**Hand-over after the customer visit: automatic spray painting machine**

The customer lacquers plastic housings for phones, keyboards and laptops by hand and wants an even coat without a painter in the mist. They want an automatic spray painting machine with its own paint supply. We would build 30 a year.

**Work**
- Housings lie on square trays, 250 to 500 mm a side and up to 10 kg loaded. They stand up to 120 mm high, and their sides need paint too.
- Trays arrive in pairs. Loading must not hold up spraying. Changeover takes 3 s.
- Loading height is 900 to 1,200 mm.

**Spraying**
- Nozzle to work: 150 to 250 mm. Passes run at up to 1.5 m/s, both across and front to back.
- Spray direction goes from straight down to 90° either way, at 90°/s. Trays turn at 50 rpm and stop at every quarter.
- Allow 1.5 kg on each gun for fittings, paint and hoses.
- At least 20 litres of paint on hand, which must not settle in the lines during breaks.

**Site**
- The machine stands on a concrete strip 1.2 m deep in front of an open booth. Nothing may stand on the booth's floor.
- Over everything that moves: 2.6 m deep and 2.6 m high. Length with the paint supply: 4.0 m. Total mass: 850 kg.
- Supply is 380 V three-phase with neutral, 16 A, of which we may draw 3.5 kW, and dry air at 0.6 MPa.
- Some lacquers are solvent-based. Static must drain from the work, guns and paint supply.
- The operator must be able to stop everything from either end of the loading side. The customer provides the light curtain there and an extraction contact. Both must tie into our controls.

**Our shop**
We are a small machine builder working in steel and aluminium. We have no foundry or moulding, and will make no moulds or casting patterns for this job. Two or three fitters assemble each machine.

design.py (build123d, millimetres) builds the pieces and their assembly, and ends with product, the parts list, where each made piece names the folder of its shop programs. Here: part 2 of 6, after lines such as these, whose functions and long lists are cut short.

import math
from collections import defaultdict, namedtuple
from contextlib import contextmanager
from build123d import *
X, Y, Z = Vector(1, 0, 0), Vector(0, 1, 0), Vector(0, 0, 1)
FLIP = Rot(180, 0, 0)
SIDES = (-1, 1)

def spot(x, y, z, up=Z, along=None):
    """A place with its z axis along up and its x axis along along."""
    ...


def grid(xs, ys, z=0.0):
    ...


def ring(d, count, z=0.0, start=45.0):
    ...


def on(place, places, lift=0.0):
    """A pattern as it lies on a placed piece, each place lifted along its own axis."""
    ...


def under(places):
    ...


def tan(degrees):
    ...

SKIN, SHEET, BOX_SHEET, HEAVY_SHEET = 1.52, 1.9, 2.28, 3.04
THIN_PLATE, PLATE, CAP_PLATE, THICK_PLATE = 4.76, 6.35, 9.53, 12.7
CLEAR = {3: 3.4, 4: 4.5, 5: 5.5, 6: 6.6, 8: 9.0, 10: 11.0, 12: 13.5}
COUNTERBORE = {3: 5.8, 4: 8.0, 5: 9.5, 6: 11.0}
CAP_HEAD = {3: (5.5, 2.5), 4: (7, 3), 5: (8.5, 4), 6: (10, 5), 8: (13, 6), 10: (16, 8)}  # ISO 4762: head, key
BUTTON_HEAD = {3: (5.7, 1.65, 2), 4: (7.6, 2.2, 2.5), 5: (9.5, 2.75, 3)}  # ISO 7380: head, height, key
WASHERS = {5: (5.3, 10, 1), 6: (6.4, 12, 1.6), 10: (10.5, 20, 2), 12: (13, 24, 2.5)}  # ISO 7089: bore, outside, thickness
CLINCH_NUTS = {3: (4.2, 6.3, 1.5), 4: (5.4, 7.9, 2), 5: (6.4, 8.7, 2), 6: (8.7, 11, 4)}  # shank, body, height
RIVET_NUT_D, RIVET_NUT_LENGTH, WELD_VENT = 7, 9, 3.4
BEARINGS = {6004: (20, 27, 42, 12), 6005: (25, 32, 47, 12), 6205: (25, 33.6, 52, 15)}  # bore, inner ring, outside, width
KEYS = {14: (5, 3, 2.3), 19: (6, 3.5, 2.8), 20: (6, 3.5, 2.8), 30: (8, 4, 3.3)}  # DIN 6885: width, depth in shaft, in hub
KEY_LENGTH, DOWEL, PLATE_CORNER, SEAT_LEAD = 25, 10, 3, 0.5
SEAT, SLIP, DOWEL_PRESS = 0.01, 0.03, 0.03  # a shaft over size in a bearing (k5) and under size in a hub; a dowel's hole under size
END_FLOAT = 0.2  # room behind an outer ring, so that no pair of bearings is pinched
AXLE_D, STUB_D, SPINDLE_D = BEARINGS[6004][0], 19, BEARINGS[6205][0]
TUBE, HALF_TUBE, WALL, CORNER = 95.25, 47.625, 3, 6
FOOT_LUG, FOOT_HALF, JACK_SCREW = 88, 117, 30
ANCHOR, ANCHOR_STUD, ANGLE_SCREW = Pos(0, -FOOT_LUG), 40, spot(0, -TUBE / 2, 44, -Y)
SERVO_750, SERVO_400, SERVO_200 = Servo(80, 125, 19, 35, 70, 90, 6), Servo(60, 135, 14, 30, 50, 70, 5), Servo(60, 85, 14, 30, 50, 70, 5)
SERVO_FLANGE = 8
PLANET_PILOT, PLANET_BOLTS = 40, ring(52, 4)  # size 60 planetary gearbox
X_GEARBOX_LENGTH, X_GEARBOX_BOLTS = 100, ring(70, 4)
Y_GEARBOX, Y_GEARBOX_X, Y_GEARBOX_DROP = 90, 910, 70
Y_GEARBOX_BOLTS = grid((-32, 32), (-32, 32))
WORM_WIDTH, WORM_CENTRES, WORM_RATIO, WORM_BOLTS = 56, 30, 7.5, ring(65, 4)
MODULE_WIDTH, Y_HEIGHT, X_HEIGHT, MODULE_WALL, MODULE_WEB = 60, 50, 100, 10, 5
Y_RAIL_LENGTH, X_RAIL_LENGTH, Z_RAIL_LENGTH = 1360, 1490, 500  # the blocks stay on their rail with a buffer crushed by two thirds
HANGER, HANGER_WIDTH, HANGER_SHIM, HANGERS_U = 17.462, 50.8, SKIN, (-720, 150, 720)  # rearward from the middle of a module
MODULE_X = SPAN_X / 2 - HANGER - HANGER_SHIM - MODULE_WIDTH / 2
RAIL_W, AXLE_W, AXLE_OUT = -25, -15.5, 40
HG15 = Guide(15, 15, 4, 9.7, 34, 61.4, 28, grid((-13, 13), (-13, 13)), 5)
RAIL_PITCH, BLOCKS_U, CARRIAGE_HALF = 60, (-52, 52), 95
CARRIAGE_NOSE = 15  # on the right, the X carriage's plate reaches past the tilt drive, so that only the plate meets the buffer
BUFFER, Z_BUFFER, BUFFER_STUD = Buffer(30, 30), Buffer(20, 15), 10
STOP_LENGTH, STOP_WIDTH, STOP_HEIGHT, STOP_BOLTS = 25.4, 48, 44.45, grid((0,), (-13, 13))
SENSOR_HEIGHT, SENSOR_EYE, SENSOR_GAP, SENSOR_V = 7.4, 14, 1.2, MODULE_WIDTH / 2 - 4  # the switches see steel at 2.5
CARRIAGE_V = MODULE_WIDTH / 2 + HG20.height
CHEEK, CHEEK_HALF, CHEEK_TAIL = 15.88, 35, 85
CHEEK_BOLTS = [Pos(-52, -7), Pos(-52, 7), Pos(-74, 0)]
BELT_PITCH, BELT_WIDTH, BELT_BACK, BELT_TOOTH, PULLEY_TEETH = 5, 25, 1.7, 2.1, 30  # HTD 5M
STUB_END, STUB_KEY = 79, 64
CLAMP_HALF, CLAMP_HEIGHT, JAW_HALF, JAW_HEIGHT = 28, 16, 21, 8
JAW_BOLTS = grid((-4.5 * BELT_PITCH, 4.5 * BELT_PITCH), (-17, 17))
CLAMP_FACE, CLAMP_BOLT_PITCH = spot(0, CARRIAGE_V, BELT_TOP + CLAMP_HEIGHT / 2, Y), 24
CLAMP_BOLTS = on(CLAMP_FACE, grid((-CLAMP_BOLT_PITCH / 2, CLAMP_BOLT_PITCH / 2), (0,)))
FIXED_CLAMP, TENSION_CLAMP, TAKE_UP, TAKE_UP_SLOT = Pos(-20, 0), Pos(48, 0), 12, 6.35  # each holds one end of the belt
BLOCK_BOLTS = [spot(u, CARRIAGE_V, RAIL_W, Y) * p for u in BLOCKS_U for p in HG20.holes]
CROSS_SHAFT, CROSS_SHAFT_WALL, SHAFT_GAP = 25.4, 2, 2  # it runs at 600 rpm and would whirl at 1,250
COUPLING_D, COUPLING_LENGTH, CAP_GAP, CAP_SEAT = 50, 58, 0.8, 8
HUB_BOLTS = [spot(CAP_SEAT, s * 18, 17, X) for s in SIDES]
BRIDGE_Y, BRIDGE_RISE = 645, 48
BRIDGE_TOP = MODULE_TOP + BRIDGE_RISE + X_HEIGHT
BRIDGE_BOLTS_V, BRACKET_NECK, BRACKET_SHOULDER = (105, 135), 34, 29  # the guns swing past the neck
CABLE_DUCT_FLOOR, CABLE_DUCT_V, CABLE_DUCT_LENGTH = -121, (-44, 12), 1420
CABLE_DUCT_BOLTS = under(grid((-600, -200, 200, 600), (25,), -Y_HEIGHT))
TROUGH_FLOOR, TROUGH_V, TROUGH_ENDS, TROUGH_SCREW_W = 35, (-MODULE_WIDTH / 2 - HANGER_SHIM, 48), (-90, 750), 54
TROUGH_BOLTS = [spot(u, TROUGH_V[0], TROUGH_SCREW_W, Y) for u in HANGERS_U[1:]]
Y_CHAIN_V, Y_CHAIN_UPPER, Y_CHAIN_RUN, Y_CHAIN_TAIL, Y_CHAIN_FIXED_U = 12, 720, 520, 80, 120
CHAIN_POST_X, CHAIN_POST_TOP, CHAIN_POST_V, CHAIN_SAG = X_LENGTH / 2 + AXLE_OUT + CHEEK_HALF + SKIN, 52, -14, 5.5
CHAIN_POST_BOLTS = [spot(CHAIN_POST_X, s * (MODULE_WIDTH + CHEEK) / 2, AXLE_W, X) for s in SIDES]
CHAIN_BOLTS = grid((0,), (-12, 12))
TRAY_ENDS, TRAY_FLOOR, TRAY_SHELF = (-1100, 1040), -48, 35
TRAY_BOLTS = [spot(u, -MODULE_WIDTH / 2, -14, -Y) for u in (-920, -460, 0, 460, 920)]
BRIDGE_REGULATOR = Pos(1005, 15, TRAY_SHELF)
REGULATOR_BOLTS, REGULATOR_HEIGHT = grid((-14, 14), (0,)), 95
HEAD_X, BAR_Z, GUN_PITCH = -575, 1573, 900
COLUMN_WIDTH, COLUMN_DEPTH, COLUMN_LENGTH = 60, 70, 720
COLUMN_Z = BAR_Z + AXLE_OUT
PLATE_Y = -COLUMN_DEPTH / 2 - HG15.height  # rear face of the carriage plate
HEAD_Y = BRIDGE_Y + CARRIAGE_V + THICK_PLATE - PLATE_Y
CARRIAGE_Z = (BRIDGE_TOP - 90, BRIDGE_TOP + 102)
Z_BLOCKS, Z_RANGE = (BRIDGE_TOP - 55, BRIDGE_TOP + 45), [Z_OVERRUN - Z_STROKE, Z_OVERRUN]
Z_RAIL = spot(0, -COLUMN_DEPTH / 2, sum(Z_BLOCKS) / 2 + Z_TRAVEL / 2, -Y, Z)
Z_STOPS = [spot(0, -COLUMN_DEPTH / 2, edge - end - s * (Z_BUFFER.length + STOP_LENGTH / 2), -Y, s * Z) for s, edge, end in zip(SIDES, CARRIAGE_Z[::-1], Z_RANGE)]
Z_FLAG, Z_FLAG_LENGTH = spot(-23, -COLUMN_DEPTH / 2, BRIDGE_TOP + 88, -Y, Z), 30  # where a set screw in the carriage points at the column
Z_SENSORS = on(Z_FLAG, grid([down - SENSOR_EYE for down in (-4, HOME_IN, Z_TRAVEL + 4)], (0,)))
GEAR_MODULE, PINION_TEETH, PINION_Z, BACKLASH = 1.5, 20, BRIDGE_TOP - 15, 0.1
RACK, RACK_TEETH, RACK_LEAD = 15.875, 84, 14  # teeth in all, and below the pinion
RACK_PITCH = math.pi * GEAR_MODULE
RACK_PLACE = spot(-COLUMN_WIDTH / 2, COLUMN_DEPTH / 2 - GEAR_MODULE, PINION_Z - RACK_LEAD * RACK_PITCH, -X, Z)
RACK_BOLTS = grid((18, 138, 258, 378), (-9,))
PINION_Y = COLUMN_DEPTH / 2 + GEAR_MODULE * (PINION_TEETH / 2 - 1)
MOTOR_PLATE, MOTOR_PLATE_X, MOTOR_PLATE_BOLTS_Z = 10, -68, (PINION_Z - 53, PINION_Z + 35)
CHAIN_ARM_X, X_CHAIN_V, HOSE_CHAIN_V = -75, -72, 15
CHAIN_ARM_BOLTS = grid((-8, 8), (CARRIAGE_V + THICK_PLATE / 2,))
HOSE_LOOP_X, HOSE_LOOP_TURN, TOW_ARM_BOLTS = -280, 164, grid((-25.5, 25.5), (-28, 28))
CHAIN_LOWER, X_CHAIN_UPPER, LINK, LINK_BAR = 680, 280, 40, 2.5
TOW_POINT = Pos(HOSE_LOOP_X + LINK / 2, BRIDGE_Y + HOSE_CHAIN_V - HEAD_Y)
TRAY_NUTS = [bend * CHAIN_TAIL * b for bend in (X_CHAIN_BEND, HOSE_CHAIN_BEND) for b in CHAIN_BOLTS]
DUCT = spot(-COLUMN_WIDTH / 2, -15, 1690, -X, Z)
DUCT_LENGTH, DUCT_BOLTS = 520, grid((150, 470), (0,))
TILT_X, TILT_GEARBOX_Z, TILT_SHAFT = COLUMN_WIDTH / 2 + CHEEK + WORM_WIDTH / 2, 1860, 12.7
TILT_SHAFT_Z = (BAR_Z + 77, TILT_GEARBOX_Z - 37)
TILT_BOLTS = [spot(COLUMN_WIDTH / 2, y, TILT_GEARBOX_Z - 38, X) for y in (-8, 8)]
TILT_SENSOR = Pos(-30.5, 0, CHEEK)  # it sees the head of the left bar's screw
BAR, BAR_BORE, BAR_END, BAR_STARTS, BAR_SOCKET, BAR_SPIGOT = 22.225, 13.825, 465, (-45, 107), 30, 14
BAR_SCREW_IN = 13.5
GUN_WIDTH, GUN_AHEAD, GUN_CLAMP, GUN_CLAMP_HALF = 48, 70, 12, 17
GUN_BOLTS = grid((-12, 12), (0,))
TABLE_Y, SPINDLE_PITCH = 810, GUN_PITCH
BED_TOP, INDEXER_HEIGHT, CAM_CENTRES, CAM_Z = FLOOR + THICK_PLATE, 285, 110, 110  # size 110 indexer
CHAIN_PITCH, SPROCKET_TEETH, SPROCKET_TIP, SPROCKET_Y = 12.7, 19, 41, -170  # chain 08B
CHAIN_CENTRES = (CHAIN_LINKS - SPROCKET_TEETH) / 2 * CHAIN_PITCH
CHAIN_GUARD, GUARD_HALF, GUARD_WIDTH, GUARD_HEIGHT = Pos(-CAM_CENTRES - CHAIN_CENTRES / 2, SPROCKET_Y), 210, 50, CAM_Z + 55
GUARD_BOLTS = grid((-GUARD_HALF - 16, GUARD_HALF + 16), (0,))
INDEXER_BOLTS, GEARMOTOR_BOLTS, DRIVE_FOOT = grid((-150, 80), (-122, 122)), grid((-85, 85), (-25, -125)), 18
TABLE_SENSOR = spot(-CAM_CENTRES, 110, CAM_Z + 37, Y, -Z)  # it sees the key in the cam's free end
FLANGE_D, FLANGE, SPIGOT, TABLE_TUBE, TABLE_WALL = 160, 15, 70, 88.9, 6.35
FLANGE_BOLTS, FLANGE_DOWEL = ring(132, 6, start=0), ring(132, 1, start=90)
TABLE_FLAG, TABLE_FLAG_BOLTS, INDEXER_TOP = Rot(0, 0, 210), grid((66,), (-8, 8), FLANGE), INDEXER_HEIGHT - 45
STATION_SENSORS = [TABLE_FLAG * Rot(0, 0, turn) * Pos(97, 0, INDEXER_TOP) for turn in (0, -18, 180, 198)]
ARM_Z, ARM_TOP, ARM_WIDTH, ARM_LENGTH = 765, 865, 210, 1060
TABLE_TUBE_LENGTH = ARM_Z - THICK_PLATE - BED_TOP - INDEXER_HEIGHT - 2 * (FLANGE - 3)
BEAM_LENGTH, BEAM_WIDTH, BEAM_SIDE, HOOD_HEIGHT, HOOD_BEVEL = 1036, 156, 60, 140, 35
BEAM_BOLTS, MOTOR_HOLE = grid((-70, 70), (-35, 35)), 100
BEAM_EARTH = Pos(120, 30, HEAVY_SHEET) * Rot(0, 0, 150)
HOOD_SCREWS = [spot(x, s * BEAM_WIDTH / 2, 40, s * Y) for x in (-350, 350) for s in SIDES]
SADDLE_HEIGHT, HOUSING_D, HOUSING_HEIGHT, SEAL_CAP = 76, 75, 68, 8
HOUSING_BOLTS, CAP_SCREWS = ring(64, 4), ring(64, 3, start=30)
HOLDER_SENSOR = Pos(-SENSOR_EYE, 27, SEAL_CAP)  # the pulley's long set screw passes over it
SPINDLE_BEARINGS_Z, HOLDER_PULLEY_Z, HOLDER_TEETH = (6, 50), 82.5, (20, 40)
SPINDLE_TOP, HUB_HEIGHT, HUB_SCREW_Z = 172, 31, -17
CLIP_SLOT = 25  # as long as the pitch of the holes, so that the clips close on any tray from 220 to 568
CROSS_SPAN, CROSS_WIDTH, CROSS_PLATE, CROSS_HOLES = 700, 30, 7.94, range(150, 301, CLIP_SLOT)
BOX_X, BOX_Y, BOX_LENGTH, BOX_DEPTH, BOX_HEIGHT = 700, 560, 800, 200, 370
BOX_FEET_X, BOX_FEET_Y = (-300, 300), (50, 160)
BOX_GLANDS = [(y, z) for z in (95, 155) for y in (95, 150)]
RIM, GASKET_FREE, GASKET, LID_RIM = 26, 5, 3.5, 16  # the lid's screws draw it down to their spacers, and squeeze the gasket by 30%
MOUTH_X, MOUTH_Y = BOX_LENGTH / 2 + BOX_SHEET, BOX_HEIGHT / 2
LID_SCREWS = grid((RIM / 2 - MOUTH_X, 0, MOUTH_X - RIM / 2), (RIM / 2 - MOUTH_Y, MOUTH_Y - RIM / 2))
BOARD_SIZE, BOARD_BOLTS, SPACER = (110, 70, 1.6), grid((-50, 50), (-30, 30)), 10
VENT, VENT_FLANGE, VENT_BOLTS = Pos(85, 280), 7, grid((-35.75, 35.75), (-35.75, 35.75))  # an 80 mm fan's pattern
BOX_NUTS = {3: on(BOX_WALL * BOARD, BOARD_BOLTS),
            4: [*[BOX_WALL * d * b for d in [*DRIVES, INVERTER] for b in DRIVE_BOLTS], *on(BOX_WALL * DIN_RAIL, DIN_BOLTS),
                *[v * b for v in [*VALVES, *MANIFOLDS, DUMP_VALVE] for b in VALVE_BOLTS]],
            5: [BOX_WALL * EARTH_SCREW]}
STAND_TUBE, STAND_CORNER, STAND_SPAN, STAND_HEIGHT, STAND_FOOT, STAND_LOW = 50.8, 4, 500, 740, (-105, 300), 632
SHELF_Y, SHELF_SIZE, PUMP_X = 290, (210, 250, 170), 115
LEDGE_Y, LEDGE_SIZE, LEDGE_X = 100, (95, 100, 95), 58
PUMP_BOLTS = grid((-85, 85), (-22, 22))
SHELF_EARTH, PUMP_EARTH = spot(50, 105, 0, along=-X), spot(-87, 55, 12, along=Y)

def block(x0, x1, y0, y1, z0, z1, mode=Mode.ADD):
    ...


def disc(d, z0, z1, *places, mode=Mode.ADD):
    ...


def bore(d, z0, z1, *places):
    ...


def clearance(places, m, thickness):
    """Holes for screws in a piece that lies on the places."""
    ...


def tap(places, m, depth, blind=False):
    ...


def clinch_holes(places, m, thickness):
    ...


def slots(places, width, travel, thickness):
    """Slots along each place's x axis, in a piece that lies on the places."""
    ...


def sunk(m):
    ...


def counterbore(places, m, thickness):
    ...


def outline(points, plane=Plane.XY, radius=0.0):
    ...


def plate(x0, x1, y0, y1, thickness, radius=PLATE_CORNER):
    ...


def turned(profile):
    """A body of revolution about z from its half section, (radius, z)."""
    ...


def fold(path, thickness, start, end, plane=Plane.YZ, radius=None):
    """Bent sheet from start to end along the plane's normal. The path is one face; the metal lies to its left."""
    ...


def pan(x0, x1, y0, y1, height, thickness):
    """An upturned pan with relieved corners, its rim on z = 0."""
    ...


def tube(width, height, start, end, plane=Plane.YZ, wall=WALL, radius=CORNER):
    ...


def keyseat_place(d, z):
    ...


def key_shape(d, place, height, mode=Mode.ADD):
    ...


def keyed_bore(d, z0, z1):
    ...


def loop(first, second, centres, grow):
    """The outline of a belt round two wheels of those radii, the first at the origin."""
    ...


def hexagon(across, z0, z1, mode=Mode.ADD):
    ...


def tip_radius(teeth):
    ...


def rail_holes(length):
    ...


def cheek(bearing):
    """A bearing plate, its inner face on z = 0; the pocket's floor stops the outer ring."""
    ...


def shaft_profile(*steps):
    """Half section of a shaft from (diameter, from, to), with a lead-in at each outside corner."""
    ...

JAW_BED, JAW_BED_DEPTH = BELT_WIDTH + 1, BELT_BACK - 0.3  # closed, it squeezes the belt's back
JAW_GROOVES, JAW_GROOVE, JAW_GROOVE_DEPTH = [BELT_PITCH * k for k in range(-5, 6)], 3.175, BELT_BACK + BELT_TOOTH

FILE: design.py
def make_belt_jaw():  # grooved from end to end, it takes eleven teeth of an HTD 5M belt
    with BuildPart() as p:
        plate(-CLAMP_HALF, CLAMP_HALF, -JAW_HALF, JAW_HALF, JAW_HEIGHT, 2)
        block(-CLAMP_HALF, CLAMP_HALF, -JAW_BED / 2, JAW_BED / 2, JAW_HEIGHT - JAW_BED_DEPTH, JAW_HEIGHT, Mode.SUBTRACT)
        slots([spot(x, 0, JAW_HEIGHT - JAW_GROOVE_DEPTH, along=Y) for x in JAW_GROOVES], JAW_GROOVE, BELT_WIDTH, JAW_GROOVE_DEPTH)
        tap(under(JAW_BOLTS), 4, JAW_HEIGHT)
    return p.part


BRIDGE_BOLTS = [spot(u, v, BRIDGE_RISE, -Z, Y) for u in (-25, 25) for v in BRIDGE_BOLTS_V]
TROUGH_NUTS = on(Pos(Y_CHAIN_FIXED_U, Y_CHAIN_V, TROUGH_FLOOR), CHAIN_BOLTS)


def make_bridge_bracket():
    with BuildPart() as p:
        fold([(150, BRIDGE_RISE), (CARRIAGE_V, BRIDGE_RISE), (CARRIAGE_V, -49)], PLATE, -BRACKET_NECK, BRACKET_NECK, radius=8)
        corners = [(-CARRIAGE_HALF, -49), (CARRIAGE_HALF, -49), (CARRIAGE_HALF, BRACKET_SHOULDER), (-CARRIAGE_HALF, BRACKET_SHOULDER)]
        extrude(outline(corners, Plane.XZ.offset(-CARRIAGE_V), PLATE_CORNER), PLATE, dir=Y)
        clearance(BLOCK_BOLTS, 5, PLATE)
        clearance(on(FIXED_CLAMP, CLAMP_BOLTS), 6, PLATE)
        slots(on(TENSION_CLAMP, CLAMP_BOLTS), CLEAR[6], TAKE_UP, PLATE)
        slots(BRIDGE_BOLTS, CLEAR[5], 6, PLATE)  # they take up the tolerance of the welded roof's span
    return p.part


def make_chain_trough():  # its floor runs on under the cables, which come up beside the module
    (back, front), below = TROUGH_V, TROUGH_FLOOR - SHEET
    with BuildPart() as p:
        fold([(back, below + 34), (back, below), (front, below), (front, below + 18)], SHEET, *TROUGH_ENDS)
        block(TROUGH_ENDS[0], HANGERS_U[1] - HANGER_WIDTH / 2, back, back + 9, below, below + 34, Mode.SUBTRACT)
        clearance(TROUGH_BOLTS, 5, SHEET)
        clinch_holes(TROUGH_NUTS, 4, SHEET)
    return p.part


def make_cable_duct():
    lip, web = CABLE_DUCT_V
    with BuildPart() as p:
        path = [(lip, -72), (lip, CABLE_DUCT_FLOOR), (web, CABLE_DUCT_FLOOR), (web, -Y_HEIGHT - SHEET), (34, -Y_HEIGHT - SHEET)]
        fold(path, SHEET, -CABLE_DUCT_LENGTH / 2, CABLE_DUCT_LENGTH / 2)
        clearance(CABLE_DUCT_BOLTS, 5, SHEET)
    return p.part


def make_chain_tray():
    face = -MODULE_WIDTH / 2 - SHEET
    with BuildPart() as p:
        fold([(56, TRAY_SHELF), (face, TRAY_SHELF), (face, TRAY_FLOOR), (-106, TRAY_FLOOR), (-106, TRAY_FLOOR + 20)], SHEET, *TRAY_ENDS)
        clearance(TRAY_BOLTS + under(on(BRIDGE_REGULATOR, REGULATOR_BOLTS)), 5, SHEET)
        clinch_holes(TRAY_NUTS, 4, SHEET)
    return p.part


CHAIN_POST = Pos(CHAIN_POST_X, CHAIN_POST_V, CHAIN_POST_TOP) * Rot(-CHAIN_SAG, 0, 0) * Rot(0, 0, 90)
CHAIN_POST_END = Pos(0, CHAIN_POST_X - MODULE_X + Y_CHAIN_V)


def make_chain_post():  # its foot shares the two screws of the pulley guard at the bridge's end
    home = CHAIN_POST.inverse()
    with BuildPart() as p:
        fold([(CHAIN_POST_END.position.Y + 28, 0), (-HEAVY_SHEET, 0), (-HEAVY_SHEET, -60)], HEAVY_SHEET, -LINK / 2, LINK / 2)
        with BuildSketch(Plane(home * spot(CHAIN_POST_X, 0, AXLE_W, X))):
            RectangleRounded(MODULE_WIDTH + 30, 50, PLATE_CORNER)
        extrude(amount=HEAVY_SHEET)
        clearance(on(home, CHAIN_POST_BOLTS), 4, HEAVY_SHEET)
        tap(on(CHAIN_POST_END, CHAIN_BOLTS), 4, HEAVY_SHEET)
    return p.part


# ================================================================ head
CARRIAGE = spot(0, PLATE_Y - THICK_PLATE, sum(CARRIAGE_Z) / 2, Y, -X)
CARRIAGE_SEAT = THICK_PLATE - 0.5  # its counterbores are that much deeper, for a full diameter of thread in the guide blocks
ON_BRIDGE = Pos(0, BRIDGE_Y - HEAD_Y, BRIDGE_TOP)
TAKE_UP_RECESS, RECESS_WIDTH = CARRIAGE.inverse() * ON_BRIDGE * TENSION_CLAMP * CLAMP_FACE * Pos(0, 0, CARRIAGE_SEAT - sunk(6)), 12.7
Z_BLOCK_PLACES = [spot(0, -COLUMN_DEPTH / 2, z, -Y, Z) for z in Z_BLOCKS]
Z_BLOCK_BOLTS = [b for place in Z_BLOCK_PLACES for b in on(place, HG15.holes, HG15.height)]
MOTOR_PLATE_BOLTS = [spot(MOTOR_PLATE_X + MOTOR_PLATE / 2, PLATE_Y, z, -Y) for z in MOTOR_PLATE_BOLTS_Z]
Z_GEARBOX = spot(MOTOR_PLATE_X, PINION_Y, PINION_Z, X)
CHAIN_ARM = Pos(CHAIN_ARM_X, BRIDGE_Y - HEAD_Y, CARRIAGE_Z[1])
HEAD_CHEEKS = [spot(s * COLUMN_WIDTH / 2, 0, BAR_Z, s * X, -Z) for s in SIDES]


def make_carriage_plate():
    home, half, nose = CARRIAGE.inverse(), (CARRIAGE_Z[1] - CARRIAGE_Z[0]) / 2, -CARRIAGE_HALF - CARRIAGE_NOSE
    with BuildPart() as p:
        shoulder = [(-30, half), (-30, 45), (nose, 45)]
        extrude(outline([(nose, -half), (CARRIAGE_HALF, -half), (CARRIAGE_HALF, half), *shoulder], radius=8), THICK_PLATE, dir=Z)
        counterbore(on(home * ON_BRIDGE, BLOCK_BOLTS) + on(home, MOTOR_PLATE_BOLTS), 5, CARRIAGE_SEAT)
        counterbore(on(home * ON_BRIDGE * FIXED_CLAMP, CLAMP_BOLTS), 6, CARRIAGE_SEAT)
        counterbore(on(home, Z_BLOCK_BOLTS), 4, CARRIAGE_SEAT)
        slots(on(home * ON_BRIDGE * TENSION_CLAMP, CLAMP_BOLTS), TAKE_UP_SLOT, TAKE_UP, THICK_PLATE)
        slots([TAKE_UP_RECESS], RECESS_WIDTH, CLAMP_BOLT_PITCH + TAKE_UP, THICK_PLATE)
        tap(on(home, [Z_FLAG], HG15.height + THICK_PLATE), 8, THICK_PLATE)
        tap(on(home * CHAIN_ARM, CHAIN_ARM_BOLTS), 5, 12, blind=True)
    return p.part


def make_z_motor_plate():
    with BuildPart() as p:
        extrude(outline([(PLATE_Y - PINION_Y, -65), (-60, -65), (-20, -33), (33, -33), (33, 45), (PLATE_Y - PINION_Y, 45)], radius=7), MOTOR_PLATE, dir=Z)
        bore(PLANET_PILOT, 0, MOTOR_PLATE)
        counterbore(PLANET_BOLTS, 5, MOTOR_PLATE)
        tap(on(Z_GEARBOX.inverse(), MOTOR_PLATE_BOLTS), 5, 15, blind=True)
    return p.part


def make_column():
    home = Pos(0, 0, -COLUMN_Z)
    with BuildPart() as p:
        with BuildSketch():
            RectangleRounded(COLUMN_WIDTH, COLUMN_DEPTH, 2)
            RectangleRounded(COLUMN_WIDTH - 18, COLUMN_DEPTH - 14, 1, mode=Mode.SUBTRACT)
            with Locations(*grid((COLUMN_WIDTH / 2,), (-20, 20)), *grid((-15, 15), (COLUMN_DEPTH / 2,))):
                RectangleRounded(6, 6, 1, mode=Mode.SUBTRACT)
        extrude(amount=COLUMN_LENGTH)
        tap(on(home * Z_RAIL, rail_holes(Z_RAIL_LENGTH)), 4, 7)
        tap([home * stop * b for stop in Z_STOPS for b in STOP_BOLTS], 8, 7)
        tap(on(Pos(), TOW_ARM_BOLTS, COLUMN_LENGTH), 4, 13, blind=True)
        tap(on(home, Z_SENSORS), 3, 7, blind=True)
        tap(on(home * RACK_PLACE, RACK_BOLTS) + on(home * DUCT, DUCT_BOLTS), 4, 9)
        tap(on(home, TILT_BOLTS + [c * b for c in HEAD_CHEEKS for b in CHEEK_BOLTS]), 6, 9)
    return p.part


def make_rack():
    m, half = GEAR_MODULE, RACK_PITCH / 4 + BACKLASH / 2
    root, mouth = half - 1.25 * m * tan(20), half + m * tan(20)
    with BuildPart() as p:
        with BuildSketch():
            with Locations((0, m)):
                Rectangle(RACK_TEETH * RACK_PITCH, RACK, align=(Align.MIN, Align.MAX))
            with Locations(*[(RACK_PITCH * k, 0) for k in range(RACK_TEETH + 1)]):
                Polygon((-root, -1.25 * m), (root, -1.25 * m), (mouth, m), (-mouth, m), align=None, mode=Mode.SUBTRACT)
        extrude(amount=RACK)
        clearance(RACK_BOLTS, 4, RACK)
    return p.part


PINION_BORE, PINION_HUB, PINION_LENGTH, PINION_TIP = 14, 10, 26, GEAR_MODULE * (PINION_TEETH / 2 + 1)
PINION_BLANK = [(PINION_BORE / 2 + 0.4, 0), (12.2, 0), (12.6, 0.4), (12.6, PINION_HUB), (PINION_TIP, PINION_HUB), (PINION_TIP, PINION_LENGTH),
                (PINION_BORE / 2, PINION_LENGTH), (PINION_BORE / 2, 0.4)]
PINION_SCREW = spot(-PINION_BORE / 2, 0, PINION_HUB / 2, -X)


def make_pinion():
    pitch = GEAR_MODULE * PINION_TEETH / 2
    base, root = pitch * math.cos(math.radians(20)), pitch - 1.25 * GEAR_MODULE

    def involute(r):
        angle = math.acos(base / max(r, base))
        return math.tan(angle) - angle

    def flank(r, side):
        turn = (RACK_PITCH / 2 + BACKLASH) / (2 * pitch) + involute(r) - involute(pitch)
        return r * math.cos(turn), side * r * math.sin(turn)

    radii = [base + (PINION_TIP + 0.3 - base) * k / 4 for k in range(5)]
    with BuildSketch() as gap:
        with BuildLine():
            for s in SIDES:
                Spline(*[flank(r, s) for r in radii])
            Polyline(flank(base, -1), flank(root, -1), flank(root, 1), flank(base, 1))
            Line(flank(radii[-1], -1), flank(radii[-1], 1))
        make_face()
    with BuildPart() as p:
        turned(PINION_BLANK)
        with BuildSketch(Plane.XY.offset(PINION_HUB)):
            with PolarLocations(0, PINION_TEETH, 180 / PINION_TEETH):
                add(gap.sketch)
        extrude(amount=PINION_LENGTH, mode=Mode.SUBTRACT)
        keyed_bore(PINION_BORE, 0, PINION_LENGTH)
        bore(4, -2, 8, PINION_SCREW)
    return p.part


def make_chain_arm():
    with BuildPart() as p:
        plate(-16, 16, X_CHAIN_V - 30, CARRIAGE_V + THICK_PLATE + 3, PLATE)
        clearance(CHAIN_ARM_BOLTS, 5, PLATE)
        tap(under(on(Pos(0, X_CHAIN_V), CHAIN_BOLTS)), 4, PLATE)
    return p.part


def make_tow_arm():  # it lies on the column's top and over the hoses, and drives the hose chain's end link
    (x, y, _), a, b = TOW_POINT.position, COLUMN_WIDTH / 2 + 3, COLUMN_DEPTH / 2
    with BuildPart() as p:
        corners = [(a, b), (-a, b), (-a - 90, y + 22), (x - LINK / 2, y + 22), (x - LINK / 2, y - 22), (-a - 65, y - 22), (a, -b - 5)]
        extrude(outline(corners, radius=5), THIN_PLATE, dir=Z)
        clearance(TOW_ARM_BOLTS, 4, THIN_PLATE)
        tap(under(on(TOW_POINT, CHAIN_BOLTS)), 4, THIN_PLATE)
    return p.part


def make_tilt_bracket():
    face = COLUMN_WIDTH / 2 - TILT_X
    with BuildPart() as p:
        fold([(31, 0), (face, 0), (face, -55)], THIN_PLATE, -WORM_CENTRES - 20, 30, Plane.XZ, 6)
        bore(PLANET_PILOT + 0.3, -THIN_PLATE, 0)
        clearance(under(PLANET_BOLTS), 5, THIN_PLATE)
        clearance(on(Pos(-TILT_X, WORM_CENTRES, -TILT_GEARBOX_Z), TILT_BOLTS), 6, THIN_PLATE)
    return p.part


def make_tilt_shaft():
    with BuildPart() as p:
        disc(TILT_SHAFT, 0, TILT_SHAFT_Z[1] - TILT_SHAFT_Z[0])
    return p.part


def make_left_head_cheek():
    with BuildPart() as p:
        cheek(6005)
        tap([TILT_SENSOR], 3, 7, blind=True)
    return p.part


def make_right_head_cheek():
    with BuildPart() as p:
        cheek(6005)
        counterbore(under(on(Pos(), WORM_BOLTS, CHEEK)), 6, CHEEK)
    return p.part


GUN_SEAT = COLUMN_WIDTH / 2 + BEARINGS[6005][3]
GUN_SPINDLE = shaft_profile((BAR_SPIGOT - SLIP, BAR_STARTS[0] - BAR_SOCKET, BAR_STARTS[0]), (SPINDLE_D + SEAT, BAR_STARTS[0], -COLUMN_WIDTH / 2),
                            (31, -COLUMN_WIDTH / 2, COLUMN_WIDTH / 2), (SPINDLE_D + SEAT, COLUMN_WIDTH / 2, GUN_SEAT),
                            (BAR_SPIGOT - SLIP, GUN_SEAT, BAR_STARTS[1] + BAR_SOCKET))
BAR_SCREWS = [spot(BAR / 2, 0, start + s * BAR_SCREW_IN, X) for s, start in zip(SIDES, BAR_STARTS)]


def make_gun_spindle():
    with BuildPart() as p:
        turned(GUN_SPINDLE)
        key_shape(BAR_SPIGOT, keyseat_place(BAR_SPIGOT, TILT_X), 5, Mode.SUBTRACT)
        tap(BAR_SCREWS, 5, BAR)
    return p.part


def gun_bar(length):
    disc(BAR, 0, length)
    bore(BAR_BORE, 0, length)
    bore(BAR_SPIGOT, 0, BAR_SOCKET + 2)
    bore(CLEAR[5], 0, BAR, spot(0, 0, BAR_SCREW_IN, X))


def make_left_gun_bar():
    with BuildPart() as p:
        gun_bar(BAR_END + BAR_STARTS[0])
    return p.part


def make_right_gun_bar():
    with BuildPart() as p:
        gun_bar(BAR_END - BAR_STARTS[1])
    return p.part


SLIT, PINCH = 3.175, spot(20, GUN_CLAMP_HALF, GUN_CLAMP / 2, Y)


def make_gun_clamp():
    with BuildPart() as p:
        plate(-GUN_AHEAD - 21, 28, -GUN_CLAMP_HALF, GUN_CLAMP_HALF, GUN_CLAMP)
        bore(BAR, 0, GUN_CLAMP)
        block(0, 28, -SLIT / 2, SLIT / 2, 0, GUN_CLAMP, Mode.SUBTRACT)
        bore(CLEAR[5], -GUN_CLAMP_HALF, 0, PINCH)
        tap([PINCH], 5, 2 * GUN_CLAMP_HALF)
        clearance(on(Pos(-GUN_AHEAD, 0), GUN_BOLTS), 5, GUN_CLAMP)
    return p.part


# ================================================================ table
TABLE_FLANGE = [(25, -3), (SPIGOT / 2 - 0.55, -3), (SPIGOT / 2 - 0.05, -2.5), (SPIGOT / 2 - 0.05, 0), (FLANGE_D / 2 - 0.5, 0), (FLANGE_D / 2, 0.5),
                (FLANGE_D / 2, FLANGE - 0.5),
                (FLANGE_D / 2 - 0.5, FLANGE), (TABLE_TUBE / 2 + 0.15, FLANGE), (TABLE_TUBE / 2 + 0.15, FLANGE - 3), (25, FLANGE - 3)]


def make_chain_guard():
    x, foot = GUARD_HALF, GUARD_HALF + 26
    with BuildPart() as p:
        fold([(-foot, 0), (-x, 0), (-x, GUARD_HEIGHT), (x, GUARD_HEIGHT), (x, 0), (foot, 0)], SHEET, -GUARD_WIDTH / 2, GUARD_WIDTH / 2, Plane.XZ)
        clearance(GUARD_BOLTS, 6, SHEET)
    return p.part


def make_guard_side():  # it drops over one of the two shafts
    with BuildPart() as p:
        plate(-GUARD_HALF - SHEET, GUARD_HALF + SHEET, 0, GUARD_HEIGHT + SHEET, SHEET, 4)
        slots([spot(CHAIN_CENTRES / 2, 0, 0, along=Y)], 34 + TAKE_UP, 2 * CAM_Z, SHEET)
    return p.part


def make_table_flange():
    with BuildPart() as p:
        turned(TABLE_FLANGE)
        clearance(FLANGE_BOLTS, 8, FLANGE)
        bore(DOWEL + SLIP, 0, FLANGE, *FLANGE_DOWEL)
        tap(on(TABLE_FLAG, TABLE_FLAG_BOLTS), 5, FLANGE)
    return p.part


def make_table_flag():
    blade = INDEXER_TOP - INDEXER_HEIGHT + SENSOR_HEIGHT + SENSOR_GAP
    with BuildPart() as p:
        fold([(57, FLANGE), (93, FLANGE), (93, blade), (120, blade)], SHEET, -15, 15, Plane.XZ)
        clearance(TABLE_FLAG_BOLTS, 5, SHEET)
    return p.part


def make_table_tube():
    with BuildPart() as p:
        disc(TABLE_TUBE, 0, TABLE_TUBE_LENGTH)
        bore(TABLE_TUBE - 2 * TABLE_WALL, 0, TABLE_TUBE_LENGTH)
    return p.part


def make_arm_pad():
    with BuildPart() as p:
        disc(180, 0, THICK_PLATE)
        bore(SPIGOT + 0.2, 0, THICK_PLATE)
        tap(under(FLANGE_BOLTS), 8, THICK_PLATE)
        bore(DOWEL - DOWEL_PRESS, -THICK_PLATE, 0, *on(FLIP, FLANGE_DOWEL))
    return p.part


ARM_SIDE = ARM_TOP - ARM_Z - PLATE


def make_arm_channel():
    x, y = ARM_WIDTH / 2, ARM_LENGTH / 2 - HEAVY_SHEET
    with BuildPart() as p:
        fold([(-x, ARM_SIDE), (-x, 0), (x, 0), (x, ARM_SIDE)], HEAVY_SHEET, -y, y, Plane.XZ)
        bore(SPIGOT + 10, 0, HEAVY_SHEET)
    return p.part


def make_arm_top():
    with BuildPart() as p:
        plate(-ARM_WIDTH / 2, ARM_WIDTH / 2, -ARM_LENGTH / 2, ARM_LENGTH / 2, PLATE, 1)
        for beam in grid((0,), (-SPINDLE_PITCH / 2, SPINDLE_PITCH / 2), PLATE):
            bore(MOTOR_HOLE, -PLATE, 0, beam)
            tap(on(beam, BEAM_BOLTS), 6, PLATE)
    return p.part


def make_arm_end():
    with BuildPart() as p:
        block(-ARM_WIDTH / 2, ARM_WIDTH / 2, 0, ARM_SIDE, 0, HEAVY_SHEET)
        fillet(p.edges().filter_by(Axis.Z).group_by(Axis.Y)[0], 7)
    return p.part


SPINDLES = grid((-SPINDLE_PITCH / 2, SPINDLE_PITCH / 2), (0,))


def make_beam_channel():
    y = BEAM_WIDTH / 2
    with BuildPart() as p:
        fold([(-y, BEAM_SIDE), (-y, 0), (y, 0), (y, BEAM_SIDE)], HEAVY_SHEET, 3 - BEAM_LENGTH / 2, BEAM_LENGTH / 2 - 3)
        bore(MOTOR_HOLE, 0, HEAVY_SHEET)
        clearance(BEAM_BOLTS, 6, HEAVY_SHEET)
        clinch_holes([*HOOD_SCREWS, BEAM_EARTH], 5, HEAVY_SHEET)
        tap(under(SPINDLES), 6, HEAVY_SHEET)
        slots([Pos((s * b).position) for s in SPINDLES for b in HOUSING_BOLTS], CLEAR[5], 4, HEAVY_SHEET)  # the housings slide outward to tension the belts
    return p.part


HOOD_HALF = BEAM_WIDTH / 2 + SKIN
HOOD = [(HOOD_HALF, 0), (HOOD_HALF, HOOD_HEIGHT - HOOD_BEVEL), (HOOD_HALF - HOOD_BEVEL, HOOD_HEIGHT),
        (HOOD_BEVEL - HOOD_HALF, HOOD_HEIGHT), (-HOOD_HALF, HOOD_HEIGHT - HOOD_BEVEL), (-HOOD_HALF, 0)]


def make_beam_hood():
    with BuildPart() as p:
        fold(HOOD, SKIN, -BEAM_LENGTH / 2, BEAM_LENGTH / 2)
        bore(30, -SKIN, 0, *on(Pos(), SPINDLES, HOOD_HEIGHT))
        clearance(HOOD_SCREWS, 5, SKIN)
    return p.part


def make_hood_end():
    with BuildPart() as p:
        extrude(outline(HOOD, radius=3), SKIN, dir=Z)
    return p.part


def make_motor_saddle():
    with BuildPart() as p:
        fold([(-85, 0), (-44, 0), (-44, SADDLE_HEIGHT), (44, SADDLE_HEIGHT), (44, 0), (85, 0)], HEAVY_SHEET, -50, 50, Plane.XZ)
        clearance(BEAM_BOLTS, 6, HEAVY_SHEET)
        clearance(on(Pos(), PLANET_BOLTS, SADDLE_HEIGHT), 5, HEAVY_SHEET)
        bore(PLANET_PILOT + 0.3, SADDLE_HEIGHT, SADDLE_HEIGHT + HEAVY_SHEET)
    return p.part


HOUSING_SEAT = (BEARINGS[6205][2] + 0.02) / 2  # H7: the spindle slides in with both bearings on it, and no force goes through the balls
SPINDLE_HOUSING = [(22, 0), (HOUSING_D / 2 - 0.5, 0), (HOUSING_D / 2, 0.5), (HOUSING_D / 2, HOUSING_HEIGHT - 0.5), (HOUSING_D / 2 - 0.5, HOUSING_HEIGHT),
                   (26.6, HOUSING_HEIGHT), (HOUSING_SEAT, HOUSING_HEIGHT - 1), (HOUSING_SEAT, SPINDLE_BEARINGS_Z[0]), (22, SPINDLE_BEARINGS_Z[0])]
BEARING_GAP = SPINDLE_BEARINGS_Z[1] - SPINDLE_BEARINGS_Z[0] - BEARINGS[6205][3]
BEARING_SPACER = [(22, 0), (25.4, 0), (25.9, 0.5), (25.9, BEARING_GAP - 0.5), (25.4, BEARING_GAP), (22, BEARING_GAP)]
SPINDLE_CAP = [(18, END_FLOAT - 3), (25.55, END_FLOAT - 3), (25.95, END_FLOAT - 2.6), (25.95, 0), (HOUSING_D / 2, 0), (HOUSING_D / 2, SEAL_CAP - 0.5),
               (HOUSING_D / 2 - 0.5, SEAL_CAP), (14, SEAL_CAP), (14, SEAL_CAP - 2), (17.5, SEAL_CAP - 2), (17.5, -2)]
HOLDER_SPINDLE = shaft_profile((SPINDLE_D + SEAT, SPINDLE_BEARINGS_Z[0], SPINDLE_BEARINGS_Z[0] + 15), (31, SPINDLE_BEARINGS_Z[0] + 15, SPINDLE_BEARINGS_Z[1]),
                               (SPINDLE_D + SEAT, SPINDLE_BEARINGS_Z[1], HOLDER_PULLEY_Z), (AXLE_D - SLIP, HOLDER_PULLEY_Z, SPINDLE_TOP))
HOLDER_KEY_Z, SPINDLE_FLAT, FLAT_WIDTH = HOLDER_PULLEY_Z + 24, 8.5, 10
HOLDER_HUB = [(10, -HUB_HEIGHT), (22, -HUB_HEIGHT), (22, 5 - HUB_HEIGHT), (16, 5 - HUB_HEIGHT), (16, -8), (26, -8), (26, -0.5), (25.5, 0), (10, 0)]


def make_spindle_housing():
    with BuildPart() as p:
        turned(SPINDLE_HOUSING)
        tap(under(HOUSING_BOLTS), 5, 10, blind=True)
        tap(on(Pos(), CAP_SCREWS, HOUSING_HEIGHT), 4, 10, blind=True)
    return p.part


def make_bearing_spacer():  # between the outer rings, it pushes the lower one home
    with BuildPart() as p:
        turned(BEARING_SPACER)
    return p.part


def make_spindle_cap():
    with BuildPart() as p:
        turned(SPINDLE_CAP)
        clearance(CAP_SCREWS, 4, SEAL_CAP)
        tap([HOLDER_SENSOR], 3, SEAL_CAP)
    return p.part


def make_holder_spindle():
    with BuildPart() as p:
        turned(HOLDER_SPINDLE)
        key_shape(AXLE_D, keyseat_place(AXLE_D, HOLDER_KEY_Z), 6, Mode.SUBTRACT)
        block(SPINDLE_FLAT, 11, -10, 10, SPINDLE_TOP + HUB_SCREW_Z - FLAT_WIDTH / 2, SPINDLE_TOP + HUB_SCREW_Z + FLAT_WIDTH / 2, Mode.SUBTRACT)
    return p.part


def make_holder_hub():  # its skirt sheds paint over the hole in the hood
    with BuildPart() as p:
        turned(HOLDER_HUB)
        bore(5, 0, 17, spot(0, 0, HUB_SCREW_Z, X))
    return p.part


def make_holder_cross():
    with BuildPart() as p:
        with BuildSketch() as arms:
            Rectangle(CROSS_SPAN, CROSS_WIDTH)
            Rectangle(CROSS_WIDTH, CROSS_SPAN)
            fillet(arms.vertices(), 4)
        extrude(amount=CROSS_PLATE)
        tap([hole for radius in CROSS_HOLES for hole in ring(2 * radius, 4, CROSS_PLATE, 0)], 5, CROSS_PLATE)
    return p.part


def make_work_clip():  # its flared lip leads the tray in; the face that meets the tray and the screw's seat are left bare, to earth the work
    with BuildPart() as p:
        fold([(-CLIP_SLOT - 9, 0), (16, 0), (16, 13), (16 - 9 * tan(35), 22)], SHEET, -CROSS_WIDTH / 2, CROSS_WIDTH / 2, Plane.XZ)
        slots([Pos(-CLIP_SLOT / 2, 0)], CLEAR[5], CLIP_SLOT, SHEET)
    return p.part


# ================================================================ enclosure
def make_enclosure_body():
    with BuildPart() as p:
        fold([(BOX_DEPTH, BOX_HEIGHT), (0, BOX_HEIGHT), (0, 0), (BOX_DEPTH, 0)], BOX_SHEET, -BOX_LENGTH / 2, BOX_LENGTH / 2)
        clearance(grid(BOX_FEET_X, BOX_FEET_Y), 5, BOX_SHEET)
        for m, places in BOX_NUTS.items():
            clinch_holes(places, m, BOX_SHEET)
    return p.part


def make_enclosure_end():
    with BuildPart() as p:
        plate(0, BOX_DEPTH, 0, BOX_HEIGHT, BOX_SHEET, 4)
        bore(32.5, 0, BOX_SHEET, *[Pos(*g) for g in BOX_GLANDS])
        bore(76, 0, BOX_SHEET, VENT)
        clinch_holes(on(VENT, VENT_BOLTS, BOX_SHEET), 4, BOX_SHEET)
    return p.part


def mouth_frame(thickness):
    with BuildSketch() as frame:
        RectangleRounded(2 * MOUTH_X, 2 * MOUTH_Y, 1)
        RectangleRounded(2 * (MOUTH_X - RIM), 2 * (MOUTH_Y - RIM), PLATE_CORNER, mode=Mode.SUBTRACT)
    extrude(frame.sketch, thickness)


def make_enclosure_rim():
    with BuildPart() as p:
        mouth_frame(THIN_PLATE)
        tap(under(LID_SCREWS), 5, THIN_PLATE)
    return p.part


def make_lid_gasket():
    with BuildPart() as p:
        mouth_frame(GASKET_FREE)
        bore(9, 0, GASKET_FREE, *LID_SCREWS)
    return p.part


def make_enclosure_lid():
    with BuildPart() as p:
        pan(-MOUTH_X, MOUTH_X, -MOUTH_Y, MOUTH_Y, LID_RIM, SKIN)
        clearance(LID_SCREWS, 5, LID_RIM)
    return p.part


def make_output_board():
    width, height, thickness = BOARD_SIZE
    with BuildPart() as p:
        block(-width / 2, width / 2, -height / 2, height / 2, 0, thickness)
        bore(3.2, 0, thickness, *BOARD_BOLTS)
    return p.part

# ================================================================ paint stand
def stand_tube(start, end):
    tube(STAND_TUBE, STAND_TUBE, start, end, wall=SHEET, radius=STAND_CORNER)
    bore(WELD_VENT, -SHEET, 0, spot(start + 40, 0, -STAND_TUBE / 2, -Z))


def make_stand_foot():
    with BuildPart() as p:
        stand_tube(*STAND_FOOT)
    return p.part


def make_stand_post():
    with BuildPart() as p:
        stand_tube(0, STAND_HEIGHT - STAND_TUBE - SHEET)
    return p.part


def make_stand_rail():
    with BuildPart() as p:
        stand_tube(0, STAND_SPAN - STAND_TUBE)
    return p.part


def make_stand_cap():
    with BuildPart() as p:
        plate(-STAND_TUBE / 2, STAND_TUBE / 2, -STAND_TUBE / 2, STAND_TUBE / 2, SHEET, STAND_CORNER)
    return p.part


def console(reach, width, drop):
    fold([(width / 2, -drop), (width / 2, 0), (-width / 2, 0), (-width / 2, -drop)], HEAVY_SHEET, 0, reach)


def make_pump_shelf():
    reach, width, drop = SHELF_SIZE
    with BuildPart() as p:
        console(reach, width, drop)
        extrude(outline([(40, -drop), (reach, -drop), (reach, -30)], Plane.XZ), width, both=True, mode=Mode.SUBTRACT)
        clinch_holes(on(Pos(PUMP_X, 0), PUMP_BOLTS), 6, HEAVY_SHEET)
        clinch_holes([SHELF_EARTH], 5, HEAVY_SHEET)
    return p.part


def make_regulator_ledge():
    with BuildPart() as p:
        console(*LEDGE_SIZE)
        clearance(under(on(Pos(LEDGE_X, 0), REGULATOR_BOLTS)), 5, HEAVY_SHEET)
    return p.part


# ================================================================ bought: fasteners, bearings, guides, belts
def make_cap_screw(m, length):
    head, key = CAP_HEAD[m]
    with BuildPart() as p:
        turned([(0, -length), (m / 2 - 0.4, -length), (m / 2, 0.4 - length), (m / 2, 0), (head / 2, 0), (head / 2, m), (0, m)])
        hexagon(key, 0.45 * m, m, Mode.SUBTRACT)
    return p.part


def make_button_screw(m, length):
    head, height, key = BUTTON_HEAD[m]
    with BuildPart() as p:
        turned([(0, -length), (m / 2, -length), (m / 2, 0), (head / 2, 0), (head / 2, 0.2 * height), (0.22 * head, height), (0, height)])
        hexagon(key, 0.4 * height, height, Mode.SUBTRACT)
    return p.part


def make_set_screw(m, length):
    with BuildPart() as p:
        turned([(0, -length), (m / 2 - 0.5, -length), (m / 2, 0.5 - length), (m / 2, 0), (0, 0)])
        hexagon(m / 2, -2.3, 0, Mode.SUBTRACT)
    return p.part


def make_nut(m, across, height):
    with BuildPart() as p:
        hexagon(across, 0, height)
        bore(m, 0, height)
    return p.part


def make_washer(m):
    inside, outside, thickness = WASHERS[m]
    with BuildPart() as p:
        disc(outside, 0, thickness)
        bore(inside, 0, thickness)
    return p.part


def make_clinch_nut(m):
    shank, body, height = CLINCH_NUTS[m]
    with BuildPart() as p:
        disc(body, 0, height)
        disc(shank, -0.9, 0)
        bore(m, -0.9, height)
    return p.part


def make_rivet_nut():
    r = RIVET_NUT_D / 2
    with BuildPart() as p:
        turned([(2.9, 0), (r, 0), (r, -WALL), (r + 1.2, -WALL), (r + 1.2, -WALL - 1), (r, -WALL - 1.5), (r, -RIVET_NUT_LENGTH), (2.5, -RIVET_NUT_LENGTH),
                (2.5, -WALL - 1), (2.9, -WALL - 1)])
    return p.part


def make_ring(inside, outside, width):
    with BuildPart() as p:
        disc(outside, 0, width)
        bore(inside, 0, width)
        chamfer(p.edges().filter_by(GeomType.CIRCLE), 0.5)
    return p.part


def make_inner_ring(number):
    inside, middle, _, width = BEARINGS[number]
    return make_ring(inside, middle, width)


def make_outer_ring(number):
    _, middle, outside, width = BEARINGS[number]
    return make_ring(middle + 0.6, outside, width)


def make_dowel():
    with BuildPart() as p:
        turned(shaft_profile((DOWEL, 0, 24)))
    return p.part


def make_key(d):
    with BuildPart() as p:
        key_shape(d, Pos(), KEYS[d][0])
    return p.part


def make_jack_screw():  # it lifts a foot plate for shimming
    with BuildPart() as p:
        disc(12, -JACK_SCREW, 0)
        hexagon(18, 0, 7.5)
    return p.part


def make_floor_anchor():
    with BuildPart() as p:
        turned([(0, 0), (6, 0), (6, ANCHOR_STUD - 1), (5, ANCHOR_STUD), (0, ANCHOR_STUD)])
    return p.part


def make_buffer(size):
    with BuildPart() as p:
        disc(size.d, 0, size.length)
        disc(6, -BUFFER_STUD, 0)
    return p.part


def rail_section(guide, play=0.0):
    w, h = guide.rail_width / 2 + play, guide.rail_height + play
    half = [(w, 0), (w, 5), (w - 2.5, 7.5), (w - 2.5, 9.5 - play), (w, 12 - play), (w, h)]
    return outline(half + [(-y, z) for y, z in half[::-1]], Plane.YZ)


def make_rail(guide, length):
    with BuildPart() as p:
        extrude(rail_section(guide), length / 2, both=True)
        clearance(rail_holes(length), guide.screw, guide.seat)
        bore(CAP_HEAD[guide.screw][0] + 1, guide.seat, guide.rail_height, *rail_holes(length))
    return p.part


def make_guide_block(guide):
    with BuildPart() as p:
        block(-guide.block_length / 2, guide.block_length / 2, 1 - guide.block_width / 2, guide.block_width / 2 - 1, 4.5, guide.height - 1)
        block(11 - guide.block_length / 2, guide.block_length / 2 - 11, -guide.block_width / 2, guide.block_width / 2, 4.5, guide.height)
        extrude(rail_section(guide, 0.04), guide.block_length, both=True, mode=Mode.SUBTRACT)
        tap(on(Pos(), guide.holes, guide.height), guide.screw, guide.thread, blind=True)
    return p.part


def pulley_rim(teeth, z0, z1):
    disc(2 * tip_radius(teeth), z0, z1)
    bore(3.1, z0, z1, *ring(2 * tip_radius(teeth) - 1, teeth, start=0))
    for z in (z0 - 1, z1):
        disc(2 * tip_radius(teeth) + 6, z, z + 1)


AXIS_PULLEY_SCREW = spot(0, 10, 21, Y)


def make_axis_pulley():
    with BuildPart() as p:
        pulley_rim(PULLEY_TEETH, -BELT_WIDTH / 2 - 1, BELT_WIDTH / 2 + 1)
        disc(36, -28, 28)
        disc(BEARINGS[6004][1], -MODULE_WIDTH / 2, MODULE_WIDTH / 2)
        keyed_bore(20, -MODULE_WIDTH / 2, MODULE_WIDTH / 2)
        bore(5, -2, 9, AXIS_PULLEY_SCREW)
    return p.part


def hub_screw(d):
    return spot(0, -d / 2, 4, -Y)


def make_holder_pulley(teeth, d):
    with BuildPart() as p:
        pulley_rim(teeth, 9, 25.5)
        pulley_rim(teeth, 26.5, 43)
        disc(2 * d, 0, 8)
        keyed_bore(d, 0, 44)
        bore(4, -2, d, hub_screw(d))
    return p.part


def make_belt(first, second, centres, width):
    with BuildPart() as p:
        extrude(loop(tip_radius(first), tip_radius(second), centres, BELT_BACK), width / 2, both=True)
        extrude(loop(tip_radius(first), tip_radius(second), centres, 0), width / 2, both=True, mode=Mode.SUBTRACT)
    return p.part


SPROCKET_SCREW = spot(0, 15, 13, Y)


def make_sprocket():
    with BuildPart() as p:
        disc(2 * SPROCKET_TIP, -3.6, 3.6)
        bore(8.6, -4, 4, *ring(CHAIN_PITCH / math.sin(math.pi / SPROCKET_TEETH), SPROCKET_TEETH))
        disc(46, -12, 18)
        keyed_bore(30, -12, 18)
        bore(5, -2, 9, SPROCKET_SCREW)
    return p.part


def make_roller_chain():
    with BuildPart() as p:
        for grow, half, mode in ((3.5, 8.5, Mode.ADD), (0, 3.9, Mode.SUBTRACT), (-8, 8.5, Mode.SUBTRACT)):
            extrude(loop(SPROCKET_TIP, SPROCKET_TIP, CHAIN_CENTRES, grow), half, both=True, mode=mode)
    return p.part


def coupling(outside, length, keyed, plain):
    """A clamp coupling about the gap between two shafts; the one below has a key if it is of a keyed size."""
    r, h = outside / 2, length / 2
    turned([(0, -h), (r, -h), (r, -4), (r - 2, -4), (r - 2, 4), (r, 4), (r, h), (0, h)])
    (keyed_bore if keyed in KEYS else bore)(keyed, -h, 0)
    bore(plain, 0, h)


def make_coupling(outside, length, keyed, plain):
    with BuildPart() as p:
        coupling(outside, length, keyed, plain)
    return p.part


def make_shaft_coupling():  # the tube is laid into its open half hub, whatever its tolerance
    with BuildPart() as p:
        coupling(COUPLING_D, COUPLING_LENGTH, STUB_D, CROSS_SHAFT)
        block(0, COUPLING_D, -COUPLING_D, COUPLING_D, 0, COUPLING_LENGTH, Mode.SUBTRACT)
        tap(HUB_BOLTS, 5, COUPLING_D)
    return p.part


def make_coupling_cap():
    with BuildPart() as p:
        disc(COUPLING_D, 4, COUPLING_LENGTH / 2)
        bore(CROSS_SHAFT, 0, COUPLING_LENGTH)
        split(bisect_by=Plane.YZ.offset(CAP_GAP), keep=Keep.TOP)
        clearance(under(HUB_BOLTS), 5, CAP_SEAT)
        bore(COUNTERBORE[5], 0, COUPLING_D, *HUB_BOLTS)
    return p.part


# ================================================================ bought: motors and gearboxes
def servo_bolts(servo):
    return ring(servo.bolt_circle, 4)


def servo_plug(servo):
    return spot(0, servo.flange / 2 + 8, 22 - servo.length, Y)


def make_servo_case(servo):
    half = servo.flange / 2
    with BuildPart() as p:
        block(-half, half, -half, half, 12 - servo.length, -SERVO_FLANGE)
        chamfer(p.edges().filter_by(Axis.Z), servo.flange * 0.3)
        disc(servo.flange - 6, -servo.length, -SERVO_FLANGE)
        block(-half, half, -half, half, -SERVO_FLANGE, 0)
        disc(servo.pilot, 0, 3)
        disc(16, -10, 0, servo_plug(servo))
        clearance(under(servo_bolts(servo)), servo.screw, SERVO_FLANGE)
        bore(servo.shaft + 0.1, -20, 3)
        bore(servo.flange * 0.45 + 0.6, -servo.length * 0.6, -14)
    return p.part


def make_servo_rotor(servo):
    with BuildPart() as p:
        disc(servo.flange * 0.45, 0.1 - servo.length * 0.6, -14.1)
        disc(servo.shaft, -20, servo.shaft_length)
        key_shape(servo.shaft, keyseat_place(servo.shaft, servo.shaft_length - 13.5), KEYS[servo.shaft][0])
    return p.part


def motor_adapter(servo, z):
    """The square end of a gearbox, which takes a servo's pilot and screws."""
    half = servo.flange / 2
    block(-half, half, -half, half, z, z + 25)
    bore(servo.pilot, z, z + 4)
    bore(32.1, z, z + 42)
    tap(under(on(Pos(), servo_bolts(servo), z)), servo.screw, 15)


def make_gearbox_input(servo):
    with BuildPart() as p:
        disc(32, 5, 41.9)
        keyed_bore(servo.shaft, 5, servo.shaft_length)
    return p.part


def make_planetary_case(servo, length, pilot, bolts):
    with BuildPart() as p:
        disc(servo.flange + (servo is SERVO_750) * 4 - 1, 25 - length, 0)
        disc(pilot, 0, 3)
        motor_adapter(servo, -length)
        bore(30.1, -length, 3)
        bore(44.1, 46 - length, -18)
        tap(bolts, servo.screw, 14)
    return p.part


def make_planetary_output(length):
    with BuildPart() as p:
        disc(30, 42.5 - length, 3)
        disc(44, 46.1 - length, -18.1)
        disc(14, 3, 35)
        key_shape(14, keyseat_place(14, 20), 5)
    return p.part


def make_x_gearbox_output():
    with BuildPart() as p:
        disc(30, 42.5 - X_GEARBOX_LENGTH, 0)
        disc(44, 46.1 - X_GEARBOX_LENGTH, -18.1)
        keyed_bore(19, -36, 0)
    return p.part


Y_GEARBOX_BACK, Y_GEARBOX_AXIS = spot(0, Y_GEARBOX / 2, 0, Y, -X), spot(0, 0, 0, X)


def make_y_gearbox_case():
    with BuildPart() as p:
        Box(Y_GEARBOX, Y_GEARBOX, Y_GEARBOX)
        chamfer(p.edges(), 3)
        motor_adapter(SERVO_750, -Y_GEARBOX_DROP)
        bore(56.1, -Y_GEARBOX, Y_GEARBOX, Y_GEARBOX_AXIS)
        bore(76.1, 16, 26, Y_GEARBOX_AXIS)
        tap(on(Y_GEARBOX_BACK, Y_GEARBOX_BOLTS), 6, 14)
    return p.part


def make_y_gearbox_output():
    with BuildPart() as p:
        disc(56, -Y_GEARBOX / 2, Y_GEARBOX / 2, Y_GEARBOX_AXIS)
        disc(76, 16.1, 25.9, Y_GEARBOX_AXIS)
        disc(STUB_D, -STUB_END, STUB_END, Y_GEARBOX_AXIS)
        for s in SIDES:
            key_shape(STUB_D, Y_GEARBOX_AXIS * keyseat_place(STUB_D, s * STUB_KEY), KEYS[STUB_D][0])
    return p.part


WORM = spot(-WORM_CENTRES, 0, WORM_WIDTH / 2, Y)


def make_worm_case():
    with BuildPart() as p:
        plate(-57, 40, -40, 40, WORM_WIDTH, 8)
        disc(30, 40, 52, WORM)
        bore(44.1, 8, WORM_WIDTH - 8)
        bore(25.1, 0, WORM_WIDTH)
        bore(15.1, -14, 52, WORM)
        tap(under(WORM_BOLTS), 6, 14)
    return p.part


def make_worm_wheel():
    with BuildPart() as p:
        disc(25, -3.5, WORM_WIDTH + 3.5)
        disc(44, 8.1, WORM_WIDTH - 8.1)
        keyed_bore(14, -3.5, WORM_WIDTH + 3.5)
    return p.part


def make_worm():
    with BuildPart() as p:
        disc(15, -13.9, 54)
        disc(9, 54, 75)
    return p.part


CAM = spot(-CAM_CENTRES, 0, CAM_Z, -Y, Z)


def make_indexer_case():
    with BuildPart() as p:
        plate(-180, 110, -110, 110, INDEXER_TOP, 15)
        plate(-180, 110, -136, 136, DRIVE_FOOT, 15)
        disc(180, 0, INDEXER_HEIGHT - 31)
        bore(100.1, 40, INDEXER_HEIGHT)
        bore(50, 0, 40)
        bore(118.1, -50, 50, CAM)
        bore(30.1, -110, 110, CAM)
        clearance(INDEXER_BOLTS, 10, DRIVE_FOOT)
        tap([TABLE_SENSOR, *STATION_SENSORS], 3, 8)
    return p.part


def make_indexer_cam():
    with BuildPart() as p:
        disc(118, -49.9, 49.9)
        disc(30, -140, 20 - SPROCKET_Y)
        for z in (-SPROCKET_Y, -125):
            key_shape(30, keyseat_place(30, z), 7)
    return p.part


def make_indexer_output():
    with BuildPart() as p:
        disc(100, 40.1 - INDEXER_HEIGHT, 0)
        disc(FLANGE_D, -30, 0)
        bore(50, -INDEXER_HEIGHT, 0)
        bore(SPIGOT, -4, 0)
        tap(FLANGE_BOLTS, 8, 16)
        bore(DOWEL - DOWEL_PRESS, -12, 0, *FLANGE_DOWEL)
    return p.part


GEARMOTOR_SHAFT, GEARMOTOR_PLUG = spot(0, 0, CAM_Z, Y, Z), spot(45, -240, CAM_Z + 92, X)


def make_gearmotor_case():
    with BuildPart() as p:
        plate(-102, 102, -145, -5, DRIVE_FOOT, 6)
        block(-60, 60, -150, 0, 0, CAM_Z)
        disc(136, -150, 0, GEARMOTOR_SHAFT)
        disc(126, -320, -150, GEARMOTOR_SHAFT)
        disc(138, -400, -320, GEARMOTOR_SHAFT)
        block(-45, 45, -285, -195, CAM_Z, CAM_Z + 115)
        bore(30.1, -60, 0, GEARMOTOR_SHAFT)
        clearance(GEARMOTOR_BOLTS, 10, DRIVE_FOOT)
    return p.part


def make_gearmotor_shaft():
    with BuildPart() as p:
        disc(30, -59.9, 60)
        key_shape(30, keyseat_place(30, 40), 7)
    return p.part


# ================================================================ bought: cable ways, sensors, controls
def make_cable_chain(width, height, screwed, lower, upper=0, rise=0, turn=180):
    """A drag chain along x: the lower run from its bend to +lower, its underside on z = 0. Drawn rigid"""
    radius = (rise - height) / 2
    count = round(math.radians(turn) * radius / LINK) if rise else 0
    links = [Pos(x, 0, height / 2) for x in range(LINK // 2, lower, LINK)]
    links += [Pos(0, 0, rise / 2) * Rot(0, turn * (k + 0.5) / count, 0) * Pos(0, 0, -radius) for k in range(count)]
    links += [Pos(x, 0, rise - height / 2) for x in range(upper - LINK // 2, 0, -LINK)]
    with BuildSketch(Plane.XZ) as side:
        Rectangle(lower, height, align=Align.MIN)
        if rise:
            with BuildLine():
                outer, inner = [CenterArc((0, rise / 2), r, -90, -turn) for r in (rise / 2, rise / 2 - height)]
                for end in (0, 1):
                    Line(outer @ end, inner @ end)
            make_face()
        if upper:
            with Locations((0, rise - height)):
                Rectangle(upper, height, align=Align.MIN)
    with BuildPart() as p:
        extrude(side.sketch, width / 2, both=True)
        extrude(side.sketch, width / 2 - 4, both=True, mode=Mode.SUBTRACT)
        with Locations(*[link * Pos(0, 0, s * (height - LINK_BAR) / 2) for link in links for s in SIDES]):
            Box(0.6 * LINK, width - 4, LINK_BAR)
        for end in screwed:  # an end link's upper bar has holes for the driver
            clearance(on(end, CHAIN_BOLTS), 4, LINK_BAR)
            bore(10, height - LINK_BAR, height, *on(end, CHAIN_BOLTS))
    return p.part


X_CHAIN_HEIGHT, X_CHAIN_LIFT, CHAIN_HEIGHT = 25, 0.3, 32
X_CHAIN_RISE = CARRIAGE_Z[1] + PLATE + X_CHAIN_HEIGHT - BRIDGE_TOP - TRAY_FLOOR - X_CHAIN_LIFT
